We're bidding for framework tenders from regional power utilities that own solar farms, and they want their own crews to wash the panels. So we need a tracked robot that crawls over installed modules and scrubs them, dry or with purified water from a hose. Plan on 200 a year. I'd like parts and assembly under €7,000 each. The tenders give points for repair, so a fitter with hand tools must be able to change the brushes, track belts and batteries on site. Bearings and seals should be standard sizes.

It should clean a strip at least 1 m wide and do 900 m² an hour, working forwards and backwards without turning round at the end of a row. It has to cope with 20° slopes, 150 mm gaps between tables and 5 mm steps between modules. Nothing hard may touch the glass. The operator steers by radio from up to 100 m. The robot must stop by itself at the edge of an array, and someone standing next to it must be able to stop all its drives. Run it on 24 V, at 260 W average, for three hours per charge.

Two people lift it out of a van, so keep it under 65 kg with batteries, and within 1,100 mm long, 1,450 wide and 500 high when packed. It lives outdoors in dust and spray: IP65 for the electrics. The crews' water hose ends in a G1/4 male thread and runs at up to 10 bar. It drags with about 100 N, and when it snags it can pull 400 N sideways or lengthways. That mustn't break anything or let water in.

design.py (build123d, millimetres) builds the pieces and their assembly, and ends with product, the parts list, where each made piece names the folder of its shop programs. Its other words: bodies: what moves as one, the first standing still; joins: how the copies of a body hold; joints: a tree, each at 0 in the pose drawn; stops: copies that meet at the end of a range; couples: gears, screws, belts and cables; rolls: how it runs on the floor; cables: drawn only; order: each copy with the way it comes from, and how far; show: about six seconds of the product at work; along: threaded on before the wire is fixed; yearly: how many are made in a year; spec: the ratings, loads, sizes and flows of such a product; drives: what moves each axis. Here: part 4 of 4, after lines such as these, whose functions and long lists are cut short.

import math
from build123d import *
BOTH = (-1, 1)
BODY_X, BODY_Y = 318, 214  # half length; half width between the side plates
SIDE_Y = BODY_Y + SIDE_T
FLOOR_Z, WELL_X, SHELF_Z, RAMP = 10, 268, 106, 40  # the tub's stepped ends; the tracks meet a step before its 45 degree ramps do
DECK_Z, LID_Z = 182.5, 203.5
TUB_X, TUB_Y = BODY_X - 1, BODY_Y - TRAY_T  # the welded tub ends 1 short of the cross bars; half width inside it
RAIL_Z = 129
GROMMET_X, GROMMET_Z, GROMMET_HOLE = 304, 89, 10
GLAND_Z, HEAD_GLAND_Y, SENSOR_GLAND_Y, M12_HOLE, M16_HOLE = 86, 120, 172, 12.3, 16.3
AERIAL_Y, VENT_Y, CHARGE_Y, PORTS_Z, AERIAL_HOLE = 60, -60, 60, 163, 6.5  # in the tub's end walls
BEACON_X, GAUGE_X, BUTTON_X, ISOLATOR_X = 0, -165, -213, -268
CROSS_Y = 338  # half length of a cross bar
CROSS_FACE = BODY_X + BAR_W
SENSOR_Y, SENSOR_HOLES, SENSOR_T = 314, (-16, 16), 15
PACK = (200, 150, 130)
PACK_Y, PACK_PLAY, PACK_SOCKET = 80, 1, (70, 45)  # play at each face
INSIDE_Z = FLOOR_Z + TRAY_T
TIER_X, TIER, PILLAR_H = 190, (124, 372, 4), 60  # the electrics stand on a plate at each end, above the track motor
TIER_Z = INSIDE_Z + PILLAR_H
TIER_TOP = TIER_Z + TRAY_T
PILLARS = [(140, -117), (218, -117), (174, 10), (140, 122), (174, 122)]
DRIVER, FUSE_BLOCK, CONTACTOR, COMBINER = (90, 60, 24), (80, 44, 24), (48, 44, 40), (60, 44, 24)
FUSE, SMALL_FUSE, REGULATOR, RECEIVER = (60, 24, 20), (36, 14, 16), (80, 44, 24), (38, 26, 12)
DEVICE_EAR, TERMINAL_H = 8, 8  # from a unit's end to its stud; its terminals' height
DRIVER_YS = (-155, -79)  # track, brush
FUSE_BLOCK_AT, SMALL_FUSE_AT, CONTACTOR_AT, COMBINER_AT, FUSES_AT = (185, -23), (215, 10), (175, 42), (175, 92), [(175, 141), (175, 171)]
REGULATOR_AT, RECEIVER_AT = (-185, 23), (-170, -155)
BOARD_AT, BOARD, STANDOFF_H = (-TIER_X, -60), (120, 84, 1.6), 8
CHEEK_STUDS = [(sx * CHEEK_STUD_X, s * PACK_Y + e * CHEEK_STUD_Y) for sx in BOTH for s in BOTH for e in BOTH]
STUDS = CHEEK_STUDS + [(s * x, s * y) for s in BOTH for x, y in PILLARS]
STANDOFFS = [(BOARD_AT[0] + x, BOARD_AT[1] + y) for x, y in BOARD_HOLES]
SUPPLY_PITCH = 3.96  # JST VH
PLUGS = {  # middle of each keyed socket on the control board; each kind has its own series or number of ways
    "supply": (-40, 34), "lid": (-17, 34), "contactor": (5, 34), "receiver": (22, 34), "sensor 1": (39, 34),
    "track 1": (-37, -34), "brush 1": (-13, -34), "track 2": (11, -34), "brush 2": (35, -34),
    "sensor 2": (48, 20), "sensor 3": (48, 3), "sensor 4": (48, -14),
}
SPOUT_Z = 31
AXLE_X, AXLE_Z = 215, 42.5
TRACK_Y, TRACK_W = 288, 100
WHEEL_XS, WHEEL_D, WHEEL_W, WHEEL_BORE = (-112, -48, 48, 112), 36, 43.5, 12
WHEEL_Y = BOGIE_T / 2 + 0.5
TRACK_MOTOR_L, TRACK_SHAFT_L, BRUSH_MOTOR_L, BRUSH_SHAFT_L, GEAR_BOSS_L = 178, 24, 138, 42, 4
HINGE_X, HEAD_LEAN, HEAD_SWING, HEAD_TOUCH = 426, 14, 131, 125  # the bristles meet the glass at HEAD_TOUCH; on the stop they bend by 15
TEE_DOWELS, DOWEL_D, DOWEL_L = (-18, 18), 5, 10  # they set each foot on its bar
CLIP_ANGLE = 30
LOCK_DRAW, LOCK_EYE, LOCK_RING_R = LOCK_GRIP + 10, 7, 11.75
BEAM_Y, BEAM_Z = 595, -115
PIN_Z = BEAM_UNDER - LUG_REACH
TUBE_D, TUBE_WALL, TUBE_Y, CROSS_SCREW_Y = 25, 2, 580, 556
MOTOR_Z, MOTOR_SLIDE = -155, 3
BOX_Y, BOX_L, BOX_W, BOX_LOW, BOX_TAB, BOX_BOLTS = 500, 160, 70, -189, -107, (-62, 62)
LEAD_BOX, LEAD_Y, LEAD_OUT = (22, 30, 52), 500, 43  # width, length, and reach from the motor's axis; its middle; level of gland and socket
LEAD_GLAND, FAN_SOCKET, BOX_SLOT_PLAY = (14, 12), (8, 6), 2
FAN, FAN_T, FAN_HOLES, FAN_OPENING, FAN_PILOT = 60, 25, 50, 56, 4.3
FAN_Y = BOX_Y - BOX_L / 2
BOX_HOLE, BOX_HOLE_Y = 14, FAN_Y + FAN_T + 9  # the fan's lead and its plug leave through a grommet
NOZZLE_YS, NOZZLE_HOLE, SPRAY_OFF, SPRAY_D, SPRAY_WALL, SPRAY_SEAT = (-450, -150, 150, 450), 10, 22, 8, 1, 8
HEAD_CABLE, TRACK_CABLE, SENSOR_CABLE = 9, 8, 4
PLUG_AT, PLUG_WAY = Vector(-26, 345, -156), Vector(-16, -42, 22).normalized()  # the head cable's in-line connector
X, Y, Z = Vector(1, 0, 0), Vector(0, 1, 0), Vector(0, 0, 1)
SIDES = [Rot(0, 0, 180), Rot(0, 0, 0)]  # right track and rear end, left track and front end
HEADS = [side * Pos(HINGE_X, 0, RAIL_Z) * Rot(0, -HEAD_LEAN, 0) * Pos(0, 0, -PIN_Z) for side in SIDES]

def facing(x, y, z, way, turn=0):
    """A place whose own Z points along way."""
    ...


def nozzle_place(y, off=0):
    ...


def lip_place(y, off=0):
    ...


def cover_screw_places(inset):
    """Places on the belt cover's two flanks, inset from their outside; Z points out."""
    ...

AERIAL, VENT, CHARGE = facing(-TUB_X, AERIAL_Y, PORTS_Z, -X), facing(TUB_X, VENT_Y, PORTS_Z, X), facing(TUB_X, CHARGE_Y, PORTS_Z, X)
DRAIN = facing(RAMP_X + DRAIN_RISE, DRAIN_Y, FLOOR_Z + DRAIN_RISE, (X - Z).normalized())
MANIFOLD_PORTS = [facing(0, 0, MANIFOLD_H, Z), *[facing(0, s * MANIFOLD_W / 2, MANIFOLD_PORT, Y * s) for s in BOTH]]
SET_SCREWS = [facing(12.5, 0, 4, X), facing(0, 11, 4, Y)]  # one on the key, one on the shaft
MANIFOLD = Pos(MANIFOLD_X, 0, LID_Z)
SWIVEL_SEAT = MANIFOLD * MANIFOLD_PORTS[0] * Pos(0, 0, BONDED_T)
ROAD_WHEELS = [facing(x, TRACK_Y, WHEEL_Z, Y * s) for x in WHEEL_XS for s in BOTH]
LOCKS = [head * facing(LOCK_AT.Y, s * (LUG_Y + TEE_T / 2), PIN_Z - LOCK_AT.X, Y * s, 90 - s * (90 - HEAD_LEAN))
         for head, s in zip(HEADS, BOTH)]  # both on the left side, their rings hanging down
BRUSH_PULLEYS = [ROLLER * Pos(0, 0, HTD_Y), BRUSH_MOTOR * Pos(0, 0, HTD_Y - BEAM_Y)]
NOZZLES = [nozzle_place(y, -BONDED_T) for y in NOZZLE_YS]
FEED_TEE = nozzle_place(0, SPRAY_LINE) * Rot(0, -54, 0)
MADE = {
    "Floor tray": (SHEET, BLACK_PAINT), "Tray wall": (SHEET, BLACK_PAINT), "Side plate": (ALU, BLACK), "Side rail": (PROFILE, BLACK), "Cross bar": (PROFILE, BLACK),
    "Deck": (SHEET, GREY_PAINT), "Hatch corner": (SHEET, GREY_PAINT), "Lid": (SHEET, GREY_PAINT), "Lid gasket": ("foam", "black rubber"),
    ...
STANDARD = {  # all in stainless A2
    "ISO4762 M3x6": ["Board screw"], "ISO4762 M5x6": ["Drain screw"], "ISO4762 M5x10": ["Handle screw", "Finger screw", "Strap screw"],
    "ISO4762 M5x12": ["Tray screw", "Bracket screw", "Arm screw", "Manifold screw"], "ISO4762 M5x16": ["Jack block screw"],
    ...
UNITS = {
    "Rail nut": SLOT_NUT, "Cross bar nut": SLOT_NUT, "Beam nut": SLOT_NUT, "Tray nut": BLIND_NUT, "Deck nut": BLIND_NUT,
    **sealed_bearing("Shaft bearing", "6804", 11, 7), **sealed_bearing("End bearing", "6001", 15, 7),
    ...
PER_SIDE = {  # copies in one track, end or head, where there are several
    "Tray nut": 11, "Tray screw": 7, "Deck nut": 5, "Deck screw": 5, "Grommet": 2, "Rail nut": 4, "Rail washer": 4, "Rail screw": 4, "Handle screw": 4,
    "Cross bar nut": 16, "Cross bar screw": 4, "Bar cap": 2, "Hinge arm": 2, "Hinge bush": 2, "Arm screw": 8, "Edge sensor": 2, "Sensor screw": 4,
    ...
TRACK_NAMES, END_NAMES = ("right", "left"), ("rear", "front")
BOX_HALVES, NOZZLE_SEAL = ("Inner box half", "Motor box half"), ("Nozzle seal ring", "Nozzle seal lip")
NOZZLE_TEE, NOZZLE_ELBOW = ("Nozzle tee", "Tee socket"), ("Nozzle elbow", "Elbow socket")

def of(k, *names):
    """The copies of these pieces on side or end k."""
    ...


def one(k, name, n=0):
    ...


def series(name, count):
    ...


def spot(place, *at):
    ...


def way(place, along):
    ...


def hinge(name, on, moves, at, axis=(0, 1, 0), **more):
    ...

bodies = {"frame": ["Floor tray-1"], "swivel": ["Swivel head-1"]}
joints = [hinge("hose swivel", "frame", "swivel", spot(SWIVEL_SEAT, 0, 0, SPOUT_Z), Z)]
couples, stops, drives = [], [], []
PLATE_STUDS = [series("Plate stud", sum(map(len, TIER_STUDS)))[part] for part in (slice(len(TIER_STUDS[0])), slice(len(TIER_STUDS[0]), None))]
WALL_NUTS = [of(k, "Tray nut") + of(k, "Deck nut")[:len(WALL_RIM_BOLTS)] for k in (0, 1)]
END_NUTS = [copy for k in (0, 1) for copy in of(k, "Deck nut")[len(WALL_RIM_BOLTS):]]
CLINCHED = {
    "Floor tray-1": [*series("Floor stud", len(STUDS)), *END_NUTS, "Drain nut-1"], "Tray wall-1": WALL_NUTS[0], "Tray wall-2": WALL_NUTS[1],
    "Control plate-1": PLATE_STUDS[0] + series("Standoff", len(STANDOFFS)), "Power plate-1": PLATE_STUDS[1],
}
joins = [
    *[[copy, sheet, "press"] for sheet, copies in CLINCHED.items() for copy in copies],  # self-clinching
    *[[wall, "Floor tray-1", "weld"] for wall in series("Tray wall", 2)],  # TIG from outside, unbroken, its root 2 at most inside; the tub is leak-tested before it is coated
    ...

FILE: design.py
for k, (side, head, track, end) in enumerate(zip(SIDES, HEADS, TRACK_NAMES, END_NAMES)):
    bodies[f"{track} drive"] = of(k, "Track motor shaft", "Drive shaft", "Shaft bearing inner", "Shaft circlip", "Track key", "Drive pulley", "End bearing inner", "Shaft washer", "Shaft screw")
    bodies[f"{track} idler"] = of(k, "Idler pulley", "Idler bearing outer")
    bodies[f"{end} head"] = of(
        k, "Head beam", "Beam nut", "Hinge lug", "Lug dowel", "Lug screw", "Hinge pin", "Pin washer", "Pin clip", "Stop finger", "Finger screw", "Corner bracket", "Bracket washer", "Bracket screw",
        "Idle plate", "Drive plate", "Plate screw", "Roller bearing outer", "Retainer washer", "Retainer screw", "Brush motor", "Motor washer", "Motor screw", "Brush belt", "Belt cover", "Cover screw", "Motor box half",
        "Inner box half", "Fan plate", "Fan", "Fan guard", "Fan screw", "Box screw", "Box grommet", "Hood", "Hood strap", "Strap screw", "Strip brush", "Clamp bar", "Lip screw",
        "Nozzle", *NOZZLE_SEAL, *NOZZLE_TEE, *NOZZLE_ELBOW, "Feed tee", "Short spray tube", "Long spray tube")
    bodies[f"{end} roller"] = [one(k, "Brush pulley"), *of(k, "Set screw")[:2], *of(
        k, "Roller tube", "Brush core", "Brush bristles", "Idle stub", "Drive stub", "Cross screw", "Stub washer", "Stub screw", "Stub circlip", "Roller key", "Roller bearing inner")]
    bodies[f"{end} motor shaft"] = [one(k, "Brush motor shaft"), one(k, "Brush pulley", 1), *of(k, "Set screw")[2:]]
    bodies[f"{end} connector"] = of(k, "Head connector")
    bodies[f"{end} lock"] = of(k, "Lock pin", "Lock ring")
    across = way(side, Y)
    joints += [
        hinge(f"{track} track", "frame", f"{track} drive", spot(side, AXLE_X, TRACK_Y, AXLE_Z)),
        hinge(f"{track} idler", "frame", f"{track} idler", spot(side, -AXLE_X, TRACK_Y, AXLE_Z)),
        {"name": f"{end} lock", "type": "slide", "on": "frame", "moves": f"{end} lock", "at": spot(LOCKS[k], 0, 0, 0), "axis": way(LOCKS[k], Z),
         "range": [0, LOCK_DRAW], "comes_out": True},  # it holds the raised head, and is pulled out by its ring before the head is lowered
        hinge(f"{end} head", "frame", f"{end} head", spot(head, 0, 0, PIN_Z), across, range=[0, HEAD_SWING], after={f"{end} lock": LOCK_DRAW},
              holds_by="hand"),  # a plain hinge: the head is guided down by hand until it lies on its stop by its weight, and the stop won't catch one that is dropped
        hinge(f"{end} brush", f"{end} head", f"{end} motor shaft", spot(head, 0, BEAM_Y, MOTOR_Z), across),
        hinge(f"{end} roller", f"{end} head", f"{end} roller", spot(head, 0, 0, 0), across),
        hinge(f"{end} connector", f"{end} head", f"{end} connector", spot(head, *PLUG_AT), way(head, PLUG_WAY), slack=True),  # plug and socket, mated, hang free in the cable
    ]
    couples += [
        {"follows": f"{track} idler", "drive": f"{track} track", "between": of(k, "Idler pulley", "Drive pulley"), "belt": one(k, "Track belt")},
        {"follows": f"{end} roller", "drive": f"{end} brush", "between": of(k, "Brush pulley"), "belt": one(k, "Brush belt")},
    ]
    for n, (wheel, place) in enumerate(zip(of(k, "Road wheel"), ROAD_WHEELS)):
        name = f"{track} road wheel {n + 1}"
        bodies[name] = [wheel]
        joints.append(hinge(name, "frame", name, spot(side * place, 0, 0, WHEEL_Y + WHEEL_W / 2)))
        couples.append({"follows": name, "drive": f"{track} track", "between": [wheel, one(k, "Drive pulley")], "belt": one(k, "Track belt")})
    stops += [
        {"joint": f"{end} head", "at": 0, "between": [one(k, "Hinge lug"), one(k, "Hinge arm")]},
        {"joint": f"{end} head", "at": HEAD_SWING, "between": of(k, "Stop finger", "Stop block")},
    ]
    drives += [
        {"joint": f"{track} track", "by": of(k, "Track motor", "Track motor shaft"), "rated": 6, "peak": 14, "speed": 468, "brake": True},
        {"joint": f"{end} brush", "by": of(k, "Brush motor", "Brush motor shaft"), "rated": 4.8, "peak": 9, "speed": 1500},
    ]
    pressed = [
        ("Bar cap", "Cross bar"), ("Shaft bearing outer", "Bearing housing"), ("Shaft seal", "Bearing housing"), ("Shaft bearing inner", "Drive shaft"),
        ("End bearing inner", "Drive shaft"), ("Idler bearing outer", "Idler pulley"), ("Road axle", "Bogie plate"), ("Bogie post", "Bogie plate"),
        ("Short spray tube", "Feed tee"),  # here and below, the fittings' toothed collets grip the tubes and O-rings seal them
    ]
    joins += [[copy, one(k, seat), "press"] for piece, seat in pressed for copy in of(k, piece)]
    joins += [[a, b, "press"] for a, b in (
        *zip(of(k, "Cheek nut"), of(k, "Battery cheek")), *zip(of(k, "Hinge bush"), of(k, "Hinge arm")),
        *zip(of(k, "Arm dowel", "Lug dowel"), [tee for tee in of(k, "Hinge arm", "Hinge lug") for _ in TEE_DOWELS]),
        *zip(of(k, "Roller bearing inner"), of(k, "Idle stub", "Drive stub")),
        *zip(of(k, "Short spray tube"), of(k, "Nozzle tee")), *zip(of(k, "Long spray tube"), of(k, "Nozzle tee")), *zip(of(k, "Long spray tube"), of(k, "Nozzle elbow")))]
    joins += [[strap, one(k, "Hood"), "weld"] for strap in of(k, "Hood strap")]  # TIG stitches along the straps' edges
    joins += [[half, one(k, "Fan plate"), "weld"] for half in of(k, *BOX_HALVES)] + [[*of(k, *BOX_HALVES), "weld"]]  # TIG
    joins += [[*of(k, "Battery pad", "Battery bar"), "glue"]]


# ---------------------------------------------------------------- order of assembly
def put(copies, along=None, travel=0, frame=Pos(), **more):
    step = {"put": [copies] if isinstance(copies, str) else copies, **more}
    return {**step, "from": way(frame, along), "travel": travel} if along else step


def group(name, *steps):
    return {"group": name, "steps": list(steps)}


def track_steps(k):
    side, n = SIDES[k], TRACK_NAMES[k]

    def out(copies, travel, along=Y):
        return put(copies, along, travel, side)

    outer, inner = of(k, "Idler bearing outer"), of(k, "Idler bearing inner")
    return [
        group(f"{n} shaft", put(of(k, "Bearing housing")), out(of(k, "Shaft bearing outer", "Shaft bearing inner"), 20), out(of(k, "Drive shaft"), 22),
              out(of(k, "Shaft seal"), 125), out(of(k, "Track key"), 10, X)),
        group(f"{n} idler", put(of(k, "Idler pulley")), out([outer[0], inner[0]], 15, -Y), out([outer[1], inner[1]], 15), out(of(k, "Idler axle"), 115, -Y), out(of(k, "Idler circlip"), 10)),
        group(f"{n} bogie", put(of(k, "Bogie plate")), out(of(k, "Road axle"), 60, -Y), out(of(k, "Bogie post"), 10, -Y),
              out(of(k, "Road wheel")[::2], 50, -Y), out(of(k, "Road wheel")[1::2], 50), out(of(k, "Wheel clip"), 20, -X)),
        put(of(k, "Track motor", "Track motor shaft"), frame=side, path=[way(side, Y * -50), [0, 0, 200]]),
        out(f"@{n} shaft", 25), out(of(k, "Housing screw"), 130), out(of(k, "Drive pulley"), 115), out(of(k, "Shaft circlip"), 15),
        out(of(k, "End bearing outer", "End bearing inner"), 12), out(of(k, "Shaft washer"), 10), out(of(k, "Shaft screw"), 20),  # the end thread draws the bearing on
        out(of(k, "Jack block"), 20), out(of(k, "Jack block screw"), 20),
        out(f"@{n} bogie", 135), out(of(k, "Bogie washer"), 5), out(of(k, "Bogie screw"), 85),
        out(f"@{n} idler", 20), out(of(k, "Jack screw"), 50, -X), out(of(k, "Idler slide"), 10),
        out(of(k, "Outer plate"), 25), out(of(k, "Tie set screw"), 32, Z), out(of(k, "Slide screw"), 35, -X), out(of(k, "Axle washer"), 10), out(of(k, "Axle screw"), 25),
        put(of(k, "Track belt"), in_place="wound"),  # with the idler let off, the slack belt slips over outer plate and pulleys; then both jack screws draw it tight
    ]


def side_steps(k):
    def out(copies, travel, along=Y):
        return put(copies, along, travel, SIDES[k])

    return [
        group(f"rail {k + 1}", put(of(k, "Side rail")), out(of(k, "Rail nut"), 2 * BODY_X, X)),
        group(f"side plate {k + 1}", put(of(k, "Side plate")), out(of(k, "Track tie"), 10), out(of(k, "Tie screw"), 25, -Y)),
        out(f"@side plate {k + 1}", 20), out(of(k, "Tray screw"), 15), out(of(k, "Grommet"), 12),
        out(f"@rail {k + 1}", 20), out(of(k, "Rail washer"), 10), out(of(k, "Rail screw"), 40),
    ]


def end_steps(k):
    def out(copies, travel, along=X):
        return put(copies, along, travel, SIDES[k])

    def each_end(name, travel):
        return [out(copy, travel, Y * s) for s, copy in zip(BOTH, of(k, name))]

    return [
        out(of(k, "Head gland", "Sensor gland"), 60), out(of(k, "Head gland nut", "Sensor gland nut"), 8, -X),
        group(f"cross bar {k + 1}", put(of(k, "Cross bar")), out(of(k, "Cross bar nut"), 2 * CROSS_Y, Y), *each_end("Bar cap", 10)),
        out(f"@cross bar {k + 1}", 20), out(of(k, "Cross bar screw"), 35), out(of(k, "Hinge arm"), 20), out(of(k, "Arm dowel"), 12), out(of(k, "Arm screw"), 15), *each_end("Hinge bush", 15),
        group(f"stop bar {k + 1}", put(of(k, "Depth screw")), out(of(k, "Depth nut"), 25, -X), out(of(k, "Stop bar"), 20, -X)),
        out(of(k, "Edge sensor"), 20), out(of(k, "Sensor screw"), 25), out(of(k, "Nose plate"), 20), out(f"@stop bar {k + 1}", 20, -Z), out(of(k, "Nose screw"), 30, -Z),
        out(of(k, "Stop block"), 40), out(of(k, "Stop washer"), 10, Z), out(of(k, "Stop screw"), 25, Z),
    ]


def head_steps(k):
    head, n = HEADS[k], END_NAMES[k]

    def out(copies, travel, along):
        return put(copies, along, travel, head)

    def each_end(copies, travel, along=Y):
        half = len(copies) // 2
        return [out(copies[:half], travel, -along), out(copies[half:], travel, along)]

    def units(names):
        """The parts of each bought unit, side by side."""
        return [copy for parts in zip(*[of(k, name) for name in names]) for copy in parts]

    nozzle, lip, seals = head * nozzle_place(0), head * lip_place(0), units(NOZZLE_SEAL)
    outer, inner, plate_screws = of(k, "Roller bearing outer"), of(k, "Roller bearing inner"), of(k, "Plate screw")
    radial = [put(copy, Z, 8, head * pulley * place) for copy, (pulley, place) in zip(of(k, "Set screw"), [(p, q) for p in BRUSH_PULLEYS for q in SET_SCREWS])]
    return [
        group(f"{n} spray line", put(of(k, "Feed tee")), *each_end(of(k, "Short spray tube"), 20), *each_end(units(NOZZLE_TEE), 20),
              *each_end(of(k, "Long spray tube"), 20), *each_end(units(NOZZLE_ELBOW), 20)),
        group(f"{n} hood", put(of(k, "Hood")), out(of(k, "Hood strap"), 30, X), put(seals[len(seals) // 2:], Z, 5, nozzle), put(f"@{n} spray line", Z, 20, nozzle),
              put(seals[:len(seals) // 2], -Z, 5, nozzle), put(of(k, "Nozzle"), -Z, 18, nozzle),
              put(of(k, "Strip brush"), -Z, 10, lip), put(of(k, "Clamp bar"), -Z, 10, lip), put(of(k, "Lip screw"), Z, 25, lip)),
        group(f"{n} roller", put(of(k, "Roller tube")), out(of(k, "Brush core", "Brush bristles"), 2 * TUBE_Y, Y), *each_end(of(k, "Idle stub", "Drive stub"), 55),
              out(of(k, "Cross screw"), 30, -Z), out(of(k, "Roller key"), 8, -Z),
              out([outer[0], inner[0]], 15, -Y), out(of(k, "Stub washer"), 10, -Y), out(of(k, "Stub screw"), 15, -Y)),
        group(f"{n} motor box", put(of(k, "Inner box half")), out(of(k, "Motor box half"), 20, X), out(of(k, "Fan plate"), 10, -Y),
              out(of(k, "Fan"), BOX_L + 5, Y), out(of(k, "Fan guard"), 10, -Y), out(of(k, "Fan screw"), 18, -Y), out(of(k, "Box grommet"), 6, -Z)),
        group(f"{n} drive plate", put(of(k, "Drive plate")), out([outer[1], inner[1]], 15, Y), out(of(k, "Brush motor", "Brush motor shaft"), 45, -Y),
              out(of(k, "Motor washer", "Retainer washer"), 5, Y), out(of(k, "Motor screw", "Retainer screw"), 25, Y)),
        group(f"{n} belt drive", put(of(k, "Brush pulley")), put(of(k, "Brush belt"), in_place="wound")),  # an endless belt, laid round its loose pulleys
        group(f"{n} head", put(of(k, "Head beam")), out(of(k, "Beam nut"), 2 * BEAM_Y, Y),
              out(of(k, "Hinge lug", "Stop finger"), 20, -Z), out(of(k, "Lug dowel"), 12, -Z), out(of(k, "Lug screw", "Finger screw"), 15, -Z),
              out(of(k, "Corner bracket"), 20, Z), out(of(k, "Bracket washer"), 5, Z), out(of(k, "Bracket screw"), 15, Z), out(f"@{n} hood", 20, Z), out(of(k, "Strap screw"), 12, Z),
              out(f"@{n} motor box", 30, -Z), *each_end(of(k, "Box screw"), 10, X),
              out(of(k, "Idle plate"), 20, -Y), out(plate_screws[:4], 25, -Y), put(f"@{n} roller", path=[way(head, Y * 20), way(head, X * 200)]),
              out(f"@{n} drive plate", 150, Y), out(plate_screws[4:], 25, Y),
              out(of(k, "Stub circlip"), 35, Y), out(f"@{n} belt drive", 32, Y), *radial, out(of(k, "Belt cover"), 55, Y),
              *[put(copy, Z, 10, head * place) for copy, place in zip(of(k, "Cover screw"), cover_screw_places(0))]),
        out(f"@{n} head", 60, Z), *each_end(of(k, "Hinge pin"), 45), *each_end(of(k, "Pin washer"), 12, -Y),
        put(of(k, "Pin clip"), -X, 30, head * facing(0, 0, 0, Y, CLIP_ANGLE)), out(of(k, "Head connector"), 30, -Z),
        put(of(k, "Lock pin", "Lock ring"), Z, LOCK_DRAW, LOCKS[k]),
    ]


order = [
    put("Floor tray-1"), put(series("Floor stud", len(STUDS)) + END_NUTS, -Z, 14), put("Drain nut-1", -Z, 6, DRAIN),
    *[step for k in (0, 1) for step in (
        group(f"wall {k + 1}", put(of(k, "Tray wall")), put(of(k, "Tray nut"), -Y, 6, SIDES[k]), put(WALL_NUTS[k][PER_SIDE["Tray nut"]:], -Z, 6)), put(f"@wall {k + 1}", Y, 30, SIDES[k]))],
    put("Drain seal-1", Z, 5, DRAIN), put("Drain screw-1", Z, 8, DRAIN), put(["Vent-1", "Charge socket-1"], X, 15), put(["Vent nut-1", "Charge socket nut-1"], -X, 12),
    put("Aerial-1", -X, 15), put("Aerial nut-1", X, 30),
    *side_steps(0), *side_steps(1), *end_steps(0), *end_steps(1), *track_steps(0), *track_steps(1),
    *[put(of(k, name), Y, 20, SIDES[k]) for k in (0, 1) for name in ("Handle", "Handle screw")],
    *[step for n in range(1, 5) for step in (group(f"cheek {n}", put(f"Battery cheek-{n}"), put(f"Cheek nut-{n}", -Z, 6)), put(f"@cheek {n}", Z, 180))],
    put(series("Floor nut", len(CHEEK_STUDS)) + series("Pillar", 2 * len(PILLARS)), Z, 12),
    group("control plate", put("Control plate-1"), put(CLINCHED["Control plate-1"], -Z, 14), put([*of(0, "Motor driver"), "Shunt regulator-1", "Receiver-1", "Control board-1"], Z, 15),
          put([copy.replace("stud", "nut") for copy in PLATE_STUDS[0]] + series("Board screw", len(STANDOFFS)), Z, 12)),
    group("power plate", put("Power plate-1"), put(CLINCHED["Power plate-1"], -Z, 14),
          put([*of(1, "Motor driver"), *series("Fuse holder", 2), "Combiner-1", "Contactor-1", "Control fuse-1", "Fuse block-1"], Z, 15),
          put([copy.replace("stud", "nut") for copy in PLATE_STUDS[1]], Z, 12)),
    put("@control plate", Z, 120), put("@power plate", Z, 120), put(series("Pillar screw", 2 * len(PILLARS)), Z, 12),
    group("deck", put("Deck-1"), put(series("Hatch corner", 4), Z, 20), put(series("Lid guide", 4), Z, 20)),
    put("@deck", Z, 35), put(of(0, "Deck screw") + of(1, "Deck screw"), Z, 12),
    put(series("Battery", 2), Z, 190),
    *[step for k in (0, 1) for step in (group(f"battery bar {k + 1}", put(of(k, "Battery bar")), put(of(k, "Battery pad"), -Z, 10)), put(f"@battery bar {k + 1}", Z, 60))],
    put(series("Thumb screw", 4), Z, 15),
    group("manifold", put("Water manifold-1"), put("Hose fitting-1", -Y, 10), put("Hose fitting-2", Y, 10),
          put(["Swivel seal ring-1", "Swivel seal lip-1"], Z, 5), put(["Swivel stem-1", "Swivel head-1"], Z, 14)),
    group("lid frame", put("Lid cross member-1"), put("Lid rib-1", -Y, 10), put("Lid rib-2", Y, 10)),
    group("lid", put("Lid-1"), put("@lid frame", -Z, 25), put("Lid gasket-1", -Z, 45), put(["Beacon base-1", "Beacon dome-1"], Z, 20), put(["Stop button-1", "Isolator-1", "Battery gauge-1"], Z, 38),
          put(series("Panel nut", 3), -Z, 36), put("@manifold", Z, 10), put(series("Manifold screw", 4), -Z, 35)),
    put("@lid", Z, 40),
    *[step for k in (0, 1) for step in (put(of(k, "Latch base", "Latch lever", "Latch keeper"), X, 15, SIDES[k]), put(of(k, "Latch rivet", "Keeper rivet"), X, 12, SIDES[k]))],
    *head_steps(0), *head_steps(1),
]


# ---------------------------------------------------------------- cables and hoses
def cable(d, finish, *points):
    """A cable through (body, point) or (body, point, direction); a direction left out follows the neighbours."""
    at = [Vector(p[1]) for p in points]
    through = []
    for n, (body, _, *given) in enumerate(points):
        along = Vector(given[0]) if given else (at[n] - at[max(n - 1, 0)] if n else Vector()).normalized() + (at[n + 1] - at[n]).normalized() if 0 < n < len(at) - 1 else at[min(n + 1, len(at) - 1)] - at[max(n - 1, 0)]
        through.append([body, [round(v, 2) for v in at[n]], [round(v, 3) for v in along.normalized()]])
    return {"d": d, "finish": finish, "through": through}


def on(body, frame, *points):
    """Points (x, y, z) or (x, y, z, direction) of a frame, on a body."""
    return [(body, spot(frame, *p[:3]), *[way(frame, along) for along in p[3:]]) for p in points]


def rounded_way(d, *corners):
    """Points on the frame that run straight from corner to corner, each rounded to 3.5 diameters."""
    at = [Vector(corner) for corner in corners]
    ways = [(b - a).normalized() for a, b in zip(at, at[1:])]
    points = [(at[0], ways[0])]
    for corner, before, after in zip(at[1:], ways, ways[1:]):
        cut = 3.5 * d * math.tan(math.radians(before.get_angle(after) / 2))
        points += [(corner - before * cut, before), (corner + after * cut, after)]
    return [("frame", *p) for p in points + [(at[-1], ways[-1])]]


def routed(d, finish, *corners):
    return cable(d, finish, *rounded_way(d, *corners))


def arch(d, finish, a, b, z, *via):
    """A lead that rises from one terminal and runs level at z, past the places (x, y) of via, to the other; a terminal under the lid is reached from below."""
    a, b = Vector(a), Vector(b)
    return routed(d, finish, a, *[(x, y, z) for x, y in [(a.X, a.Y), *via, (b.X, b.Y)]], b)


def lane(y, way=1):
    """Along a wall, from the front bay to the rear one or back, so that the packs lift out freely."""
    return [(s * way * LANE_X, y) for s in BOTH[::-1]]


def service_loop(a, z, *ends):
    """A lead to the lid, with slack to lay the lid aside."""
    return routed(3, GREY, a, (a.X, a.Y, z), (a.X, LOOP_Y, z), (ends[0][0], LOOP_Y, ends[0][2]), *ends)


def terminal(at, size, x=0, y=0):
    return Vector(at[0] + x, at[1] + y, TIER_TOP + size[2] + TERMINAL_H)


def driver(k, n, x):
    """A place on the terminal strip of the track (n = 0) or brush driver at end k."""
    return Vector(spot(SIDES[k], *terminal((TIER_X, DRIVER_YS[n]), DRIVER, x)))


def plug(name):
    return Vector(BOARD_AT[0] + PLUGS[name][0], BOARD_AT[1] + PLUGS[name][1], TIER_Z + STANDOFF_H + BOARD[2])


RED, DARK, GREY = "red rubber", "black rubber", "grey rubber"
PACK_PLUGS = [Vector(PACK_SOCKET[0], s * PACK_Y + PACK_SOCKET[1], INSIDE_Z + PACK[2] + 10) for s in BOTH]
LEAD_Z = MOTOR_Z - LEAD_OUT
LEAD_END, FAN_LEAD_END = LEAD_Y + LEAD_BOX[1] / 2 + LEAD_GLAND[1], LEAD_Y - LEAD_BOX[1] / 2 - FAN_SOCKET[1]
UNDER_FAN = (-3, FAN_Y, BOX_LOW - 6, Y * 5 - Z)
MOTOR_LEADS = [  # from the connector along the motor box, and round a loop into the terminal box's gland; at the rear the slack hangs under the belt cover
    [UNDER_FAN, (-18, 480, LEAD_Z + 2, Y), (-26, 580, LEAD_Z - 2, Y), (2, 608, LEAD_Z - 4, X), (30, 580, LEAD_Z - 3, -Y), (15, 554, LEAD_Z - 1.5, -X * 5 - Y * 3)],
    [UNDER_FAN, (-30, 476, LEAD_Z + 1, Y - X), (-56, LEAD_END + 4, LEAD_Z, Y), (-28, LEAD_END + 32, LEAD_Z, X), (0, LEAD_END + 4, LEAD_Z, -Y)],
]
FUSE_INLETS, PACK_LEAD_Z = [terminal(at, FUSE, -20) for at in FUSES_AT], 173
LANE_X, LOOP_Y = 134, 130
ISOLATOR_POLES = [(ISOLATOR_X + s * 6, 0, LID_Z - 30) for s in BOTH]
FEED_XS, FEED_ZS = [(-32, -20), (30, 14)], (130, 136)  # places on the fuse block, and levels, for the track and the brush driver at each end
SIGNAL_ZS, SENSOR_ZS, HEAD_CABLE_Z, TRACK_CABLE_Z = [(131, 136), (124, 142)], [(113, 120), (109, 125)], 152, 140
SENSOR_PLUGS = [("sensor 1", "sensor 2"), ("sensor 4", "sensor 3")]
cables = [
    arch(5, RED, PACK_PLUGS[0] + X * 6, FUSE_INLETS[0], PACK_LEAD_Z),
    routed(5, RED, PACK_PLUGS[1] + X * 6, (PACK_PLUGS[1].X + 6, PACK_PLUGS[1].Y, PACK_LEAD_Z), (110, 142, PACK_LEAD_Z), FUSE_INLETS[1] + Z * 35, FUSE_INLETS[1]),  # it dips under the lid's rib
    *[arch(5, DARK, pack - X * 6, terminal(FUSE_BLOCK_AT, FUSE_BLOCK, -27 + 5 * s, 11), 182) for s, pack in zip(BOTH, PACK_PLUGS)],
    *[arch(5, RED, terminal(at, FUSE, 20), terminal(COMBINER_AT, COMBINER, x, 10), z) for at, x, z in zip(FUSES_AT, (0, 20), (126, 136))],
    arch(3, DARK, terminal(FUSE_BLOCK_AT, FUSE_BLOCK, -10, 11), terminal(COMBINER_AT, COMBINER, 0, -10), 160),
    routed(6, DARK, spot(CHARGE, 0, 0, -12), (COMBINER_AT[0] + 20, COMBINER_AT[1] - 10, PORTS_Z), terminal(COMBINER_AT, COMBINER, 20, -10)),
    # The isolator's two leads cross the rear bay and come back: a service loop of 600
    arch(5, RED, terminal(COMBINER_AT, COMBINER, -22, 10), ISOLATOR_POLES[0], 149, *lane(180), (-150, -170), (-274, -170)),
    arch(5, RED, terminal(CONTACTOR_AT, CONTACTOR, 14, -6), ISOLATOR_POLES[1], 155, *lane(170), (-150, -160), (-262, -160)),
    arch(5, RED, terminal(CONTACTOR_AT, CONTACTOR, -14, -10), terminal(FUSE_BLOCK_AT, FUSE_BLOCK, 28, 11), 143),
    arch(5, RED, terminal(CONTACTOR_AT, CONTACTOR, 14, -14), terminal(SMALL_FUSE_AT, SMALL_FUSE, 12), 143),
    arch(2, RED, terminal(SMALL_FUSE_AT, SMALL_FUSE, -12), plug("supply") - X * SUPPLY_PITCH / 2, 113, *lane(-190)),
    arch(2, DARK, terminal(FUSE_BLOCK_AT, FUSE_BLOCK, 6, 11), plug("supply") + X * SUPPLY_PITCH / 2, 116, *lane(-190)),
    arch(3, GREY, plug("contactor"), terminal(CONTACTOR_AT, CONTACTOR, 0, 14), 143, *lane(170, -1)),
    arch(6, RED, driver(0, 1, -22), terminal(REGULATOR_AT, REGULATOR, 25), 130),
    *[arch(1.5, colour, plug("receiver") + X * x, terminal(RECEIVER_AT, RECEIVER, 8 + x), 102) for x, colour in ((-2.5, DARK), (0, RED), (2.5, GREY))],
    routed(2, DARK, terminal(RECEIVER_AT, RECEIVER, -12), terminal(RECEIVER_AT, RECEIVER, -12) + Z * 30, (-285, -130, 126), (-290, AERIAL_Y, PORTS_Z), spot(AERIAL, 0, 0, -11)),
    service_loop(plug("lid") - X * 6, 120, (BUTTON_X, 0, 158), (BUTTON_X, 0, LID_Z - 34)),
    service_loop(plug("lid"), 123, (GAUGE_X, 0, 168), (GAUGE_X, 0, LID_Z - 14)),
    service_loop(plug("lid") + X * 6, 126, (-135, 0, 174), (BEACON_X, 0, 174), (BEACON_X, 0, LID_Z - 16)),
]
for k, (side, head, end) in enumerate(zip(SIDES, HEADS, END_NAMES)):
    body = f"{end} head"
    for n, name in enumerate(("track", "brush")):
        cables += [
            arch(6, RED, terminal(FUSE_BLOCK_AT, FUSE_BLOCK, FEED_XS[k][n], -11), driver(k, n, -34), FEED_ZS[n], *([] if k else [(LANE_X, 0), *lane(190)])),
            arch(4, GREY, plug(f"{name} {k + 1}"), driver(k, n, -10), SIGNAL_ZS[k][n], *(lane(-180, -1) if k else [])),
        ]
    out_x = TIER_X + 34
    cables.append(routed(TRACK_CABLE, DARK, *[spot(side, *corner) for corner in (
        (AXLE_X, TUB_Y - TRACK_MOTOR_L, AXLE_Z), (AXLE_X, 0, AXLE_Z), (259, -40, 56), (259, -90, 56), (259, -90, TRACK_CABLE_Z), (out_x, DRIVER_YS[0], TRACK_CABLE_Z))], driver(k, 0, 34)))
    cables.append(cable(HEAD_CABLE, DARK,
                        *rounded_way(HEAD_CABLE, driver(k, 1, 34), *[spot(side, *corner) for corner in (
                            (out_x, DRIVER_YS[1], HEAD_CABLE_Z), (out_x, HEAD_GLAND_Y, HEAD_CABLE_Z), (out_x, HEAD_GLAND_Y, GLAND_Z), (WELL_X + 22, HEAD_GLAND_Y, GLAND_Z))]),
                        *on("frame", side, (322, HEAD_GLAND_Y, GLAND_Z, X), (356, 142, 106), (362, 186, 140), (368, 228, 159, Y)),
                        *on(f"{end} connector", head, (*(PLUG_AT + PLUG_WAY * 26), -PLUG_WAY), (*(PLUG_AT - PLUG_WAY * 52), -PLUG_WAY)),
                        *on(body, head, *MOTOR_LEADS[k], (0, LEAD_END, LEAD_Z, -Y))))
    cables.append(cable(3, DARK, *on(body, head, (0, FAN_Y + FAN_T, BOX_LOW + 9, Y), (0, BOX_HOLE_Y, BOX_LOW, -Z), (0, BOX_HOLE_Y + 9, LEAD_Z, Y), (0, FAN_LEAD_END, LEAD_Z, Y))))
    for n, t in enumerate(BOTH):
        socket, z = plug(SENSOR_PLUGS[k][n]), SENSOR_ZS[k][n]
        via = [(x, t * 196, z) for x in (-LANE_X, 215)] if k else []
        cables.append(cable(SENSOR_CABLE, DARK,
                            *rounded_way(SENSOR_CABLE, socket, (socket.X, socket.Y, z), *via, *[spot(side, *corner) for corner in (
                                (244, t * SENSOR_GLAND_Y, 118), (244, t * SENSOR_GLAND_Y, GLAND_Z), (WELL_X + 22, t * SENSOR_GLAND_Y, GLAND_Z))]),
                            *on("frame", side, (GROMMET_X, t * 187, GLAND_Z + 1, Y * t), (GROMMET_X, t * (BODY_Y - 2), GROMMET_Z, Y * t), (GROMMET_X, t * (SIDE_Y + 2), GROMMET_Z, Y * t),
                                (314, t * 246, 102), (338, t * 276, 103), (CROSS_FACE + SENSOR_T / 2, t * (SENSOR_Y - 18), RAIL_Z - 12, Z + Y * t))))
    port = MANIFOLD * MANIFOLD_PORTS[2 - k]
    to_hinge = [(250, -150, 212), (312, -186, 210, X), (368, -196, 176)] if k else [(202, 200, 212), (165, 243, 192), (60, 232, 154, -X), (-290, 234, 156, -X), (-345, 213, 158)]
    cables.append(cable(SPRAY_D, "black plastic",
                        *on("frame", port, (0, 0, 2.5, Z), (0, 0, 45, Z)), *on("frame", Pos(), *to_hinge), *on("frame", side, (384, -150, 156, Y)),
                        *on(body, head, (-28, 20, -128, Y), (-38, 72, -116), (-60, 80, -82), (-82, 38, -51), (-101, 6, -14), (-103, 0, 14), (-98, 0, 35)),
                        *on(body, head * FEED_TEE, (0, 0, 24, -Z), (0, 0, SPRAY_SEAT, -Z))))

product = {
    "name": "Tracked solar panel cleaning robot",
    "yearly": 200,
    "pieces": {
        **{name: {"folder": name.lower().replace(" ", "_"), "material": material, "finish": finish} for name, (material, finish) in MADE.items()},
        **{name: {"bought": size, "finish": "stainless steel"} for size, names in STANDARD.items() for name in names},
        **UNITS,
    },
    "bodies": bodies,
    "joins": joins,
    "joints": joints,
    "stops": stops,
    "couples": couples,
    "drives": drives,
    "rolls": {"along": [1, 0, 0], "wheels": [[f"{track} track", one(k, "Drive pulley")] for k, track in enumerate(TRACK_NAMES)]},
    # Supply rails
    #   25.6 V, 21 A rated and 46 A peak: each LiFePO4 pack > its own 30 A fuse > ideal-diode combiner, so that neither pack can feed the other
    #     > isolator > contactor > fuse block, all in 6 mm2 silicone leads.
    #   Fuse block > drivers: 10 A for each track and 20 A for each brush, in twin 2.5 mm2, drawn as one lead
    #     The diodes pass no current back, so a shunt regulator beside the rear drivers burns what the motors return downhill.
    #   25.6 V, 2 A: from behind the isolator > 2 A fuse beside the contactor > 0.33 mm2 leads > the control board's "supply" socket.
    #   5 V, 1 A: converter on the control board, for the processor, the receiver and the four edge sensors.
    #   Charging, 29.2 V 10 A: capped socket in the front wall > twin 1.5 mm2 > the combiner's charge input > both packs, with the lid shut; its diodes keep the socket dead.
    # Loads and inputs
    #   Track motors, 3 A rated and 8 A peak: one driver each; phases (3 x 1 mm2), Hall encoder and brake (7 x 0.14 mm2) in one 8 mm cable;
    #     "track" sockets give speed, direction and the brake's output and read the speed pulses.
    #   Brush motors, 7.5 A rated and 15 A peak: one driver each; phases (3 x 1.5 mm2), Hall encoder and fan (7 x 0.14 mm2) in one 9 mm cable through
    #     gland and in-line connector to the motor's terminal box, whose socket gives the fan its two cores; "brush" sockets give speed,
    #     direction and the fan's output and read the speed pulses.
    #   Stop button: in series with the contactor's coil ("lid" and "contactor" sockets), so it cuts all four drivers and the brakes fall in.
    #   Beacon and battery gauge: "lid" socket. Edge sensors: "sensor" sockets, through glands and grommets. Receiver: "receiver" socket.
    # Water: swivel > manifold > one 8 mm hose to each hood's feed tee > four nozzles, a bonded seal or an O-ring at every thread; the hoses pull out of the manifold's push-in fittings to free the lid.
    "cables": cables,
    "order": order,
    "show": [
        {"move": {"front lock": LOCK_DRAW, "rear lock": LOCK_DRAW}, "seconds": 0.4},
        {"move": {"front head": HEAD_TOUCH, "rear head": HEAD_TOUCH}, "seconds": 1.3},
        {"move": {"roll": 500, "front brush": 1440, "rear brush": 1440, "hose swivel": 90}, "seconds": 3, "steady": True},
        {"move": {"front head": 0, "rear head": 0}, "seconds": 1.3},
        {"move": {"front lock": 0, "rear lock": 0}, "seconds": 0.4},
    ],
    "spec": {
        "grams": 52000,
        "volts": 24, "watts": 260, "run_hours": 3,
        "ip": 65,  # of the body, a welded tub vented by a membrane, and of the brush motors; their fan-cooled boxes are only splash guards
        "loads": [{"in": "Water manifold-1", "bar": 10},
                  *[{"on": "Swivel head-1", "newtons": 400, "way": list(along)} for along in (X, Y)],  # a snagged hose, at the limit of the tracks' grip; it drags with 100
                  *[{"on": handle, "newtons": 280, "way": [0, 0, 1]} for handle in series("Handle", 2)]],
        "flows": [
            *[{"of": "water", "bar": 10, "in": spot(SWIVEL_SEAT, 40, 0, SPOUT_Z), "out": spot(MANIFOLD * port, 0, 0, 19), "bore": 5} for port in MANIFOLD_PORTS[1:]],
            *[{"of": "water", "bar": 10, "in": spot(head * FEED_TEE, 0, 0, 22), "out": spot(head * NOZZLES[0], 0, 0, -8), "bore": 1} for head in HEADS],
        ],
    },
}
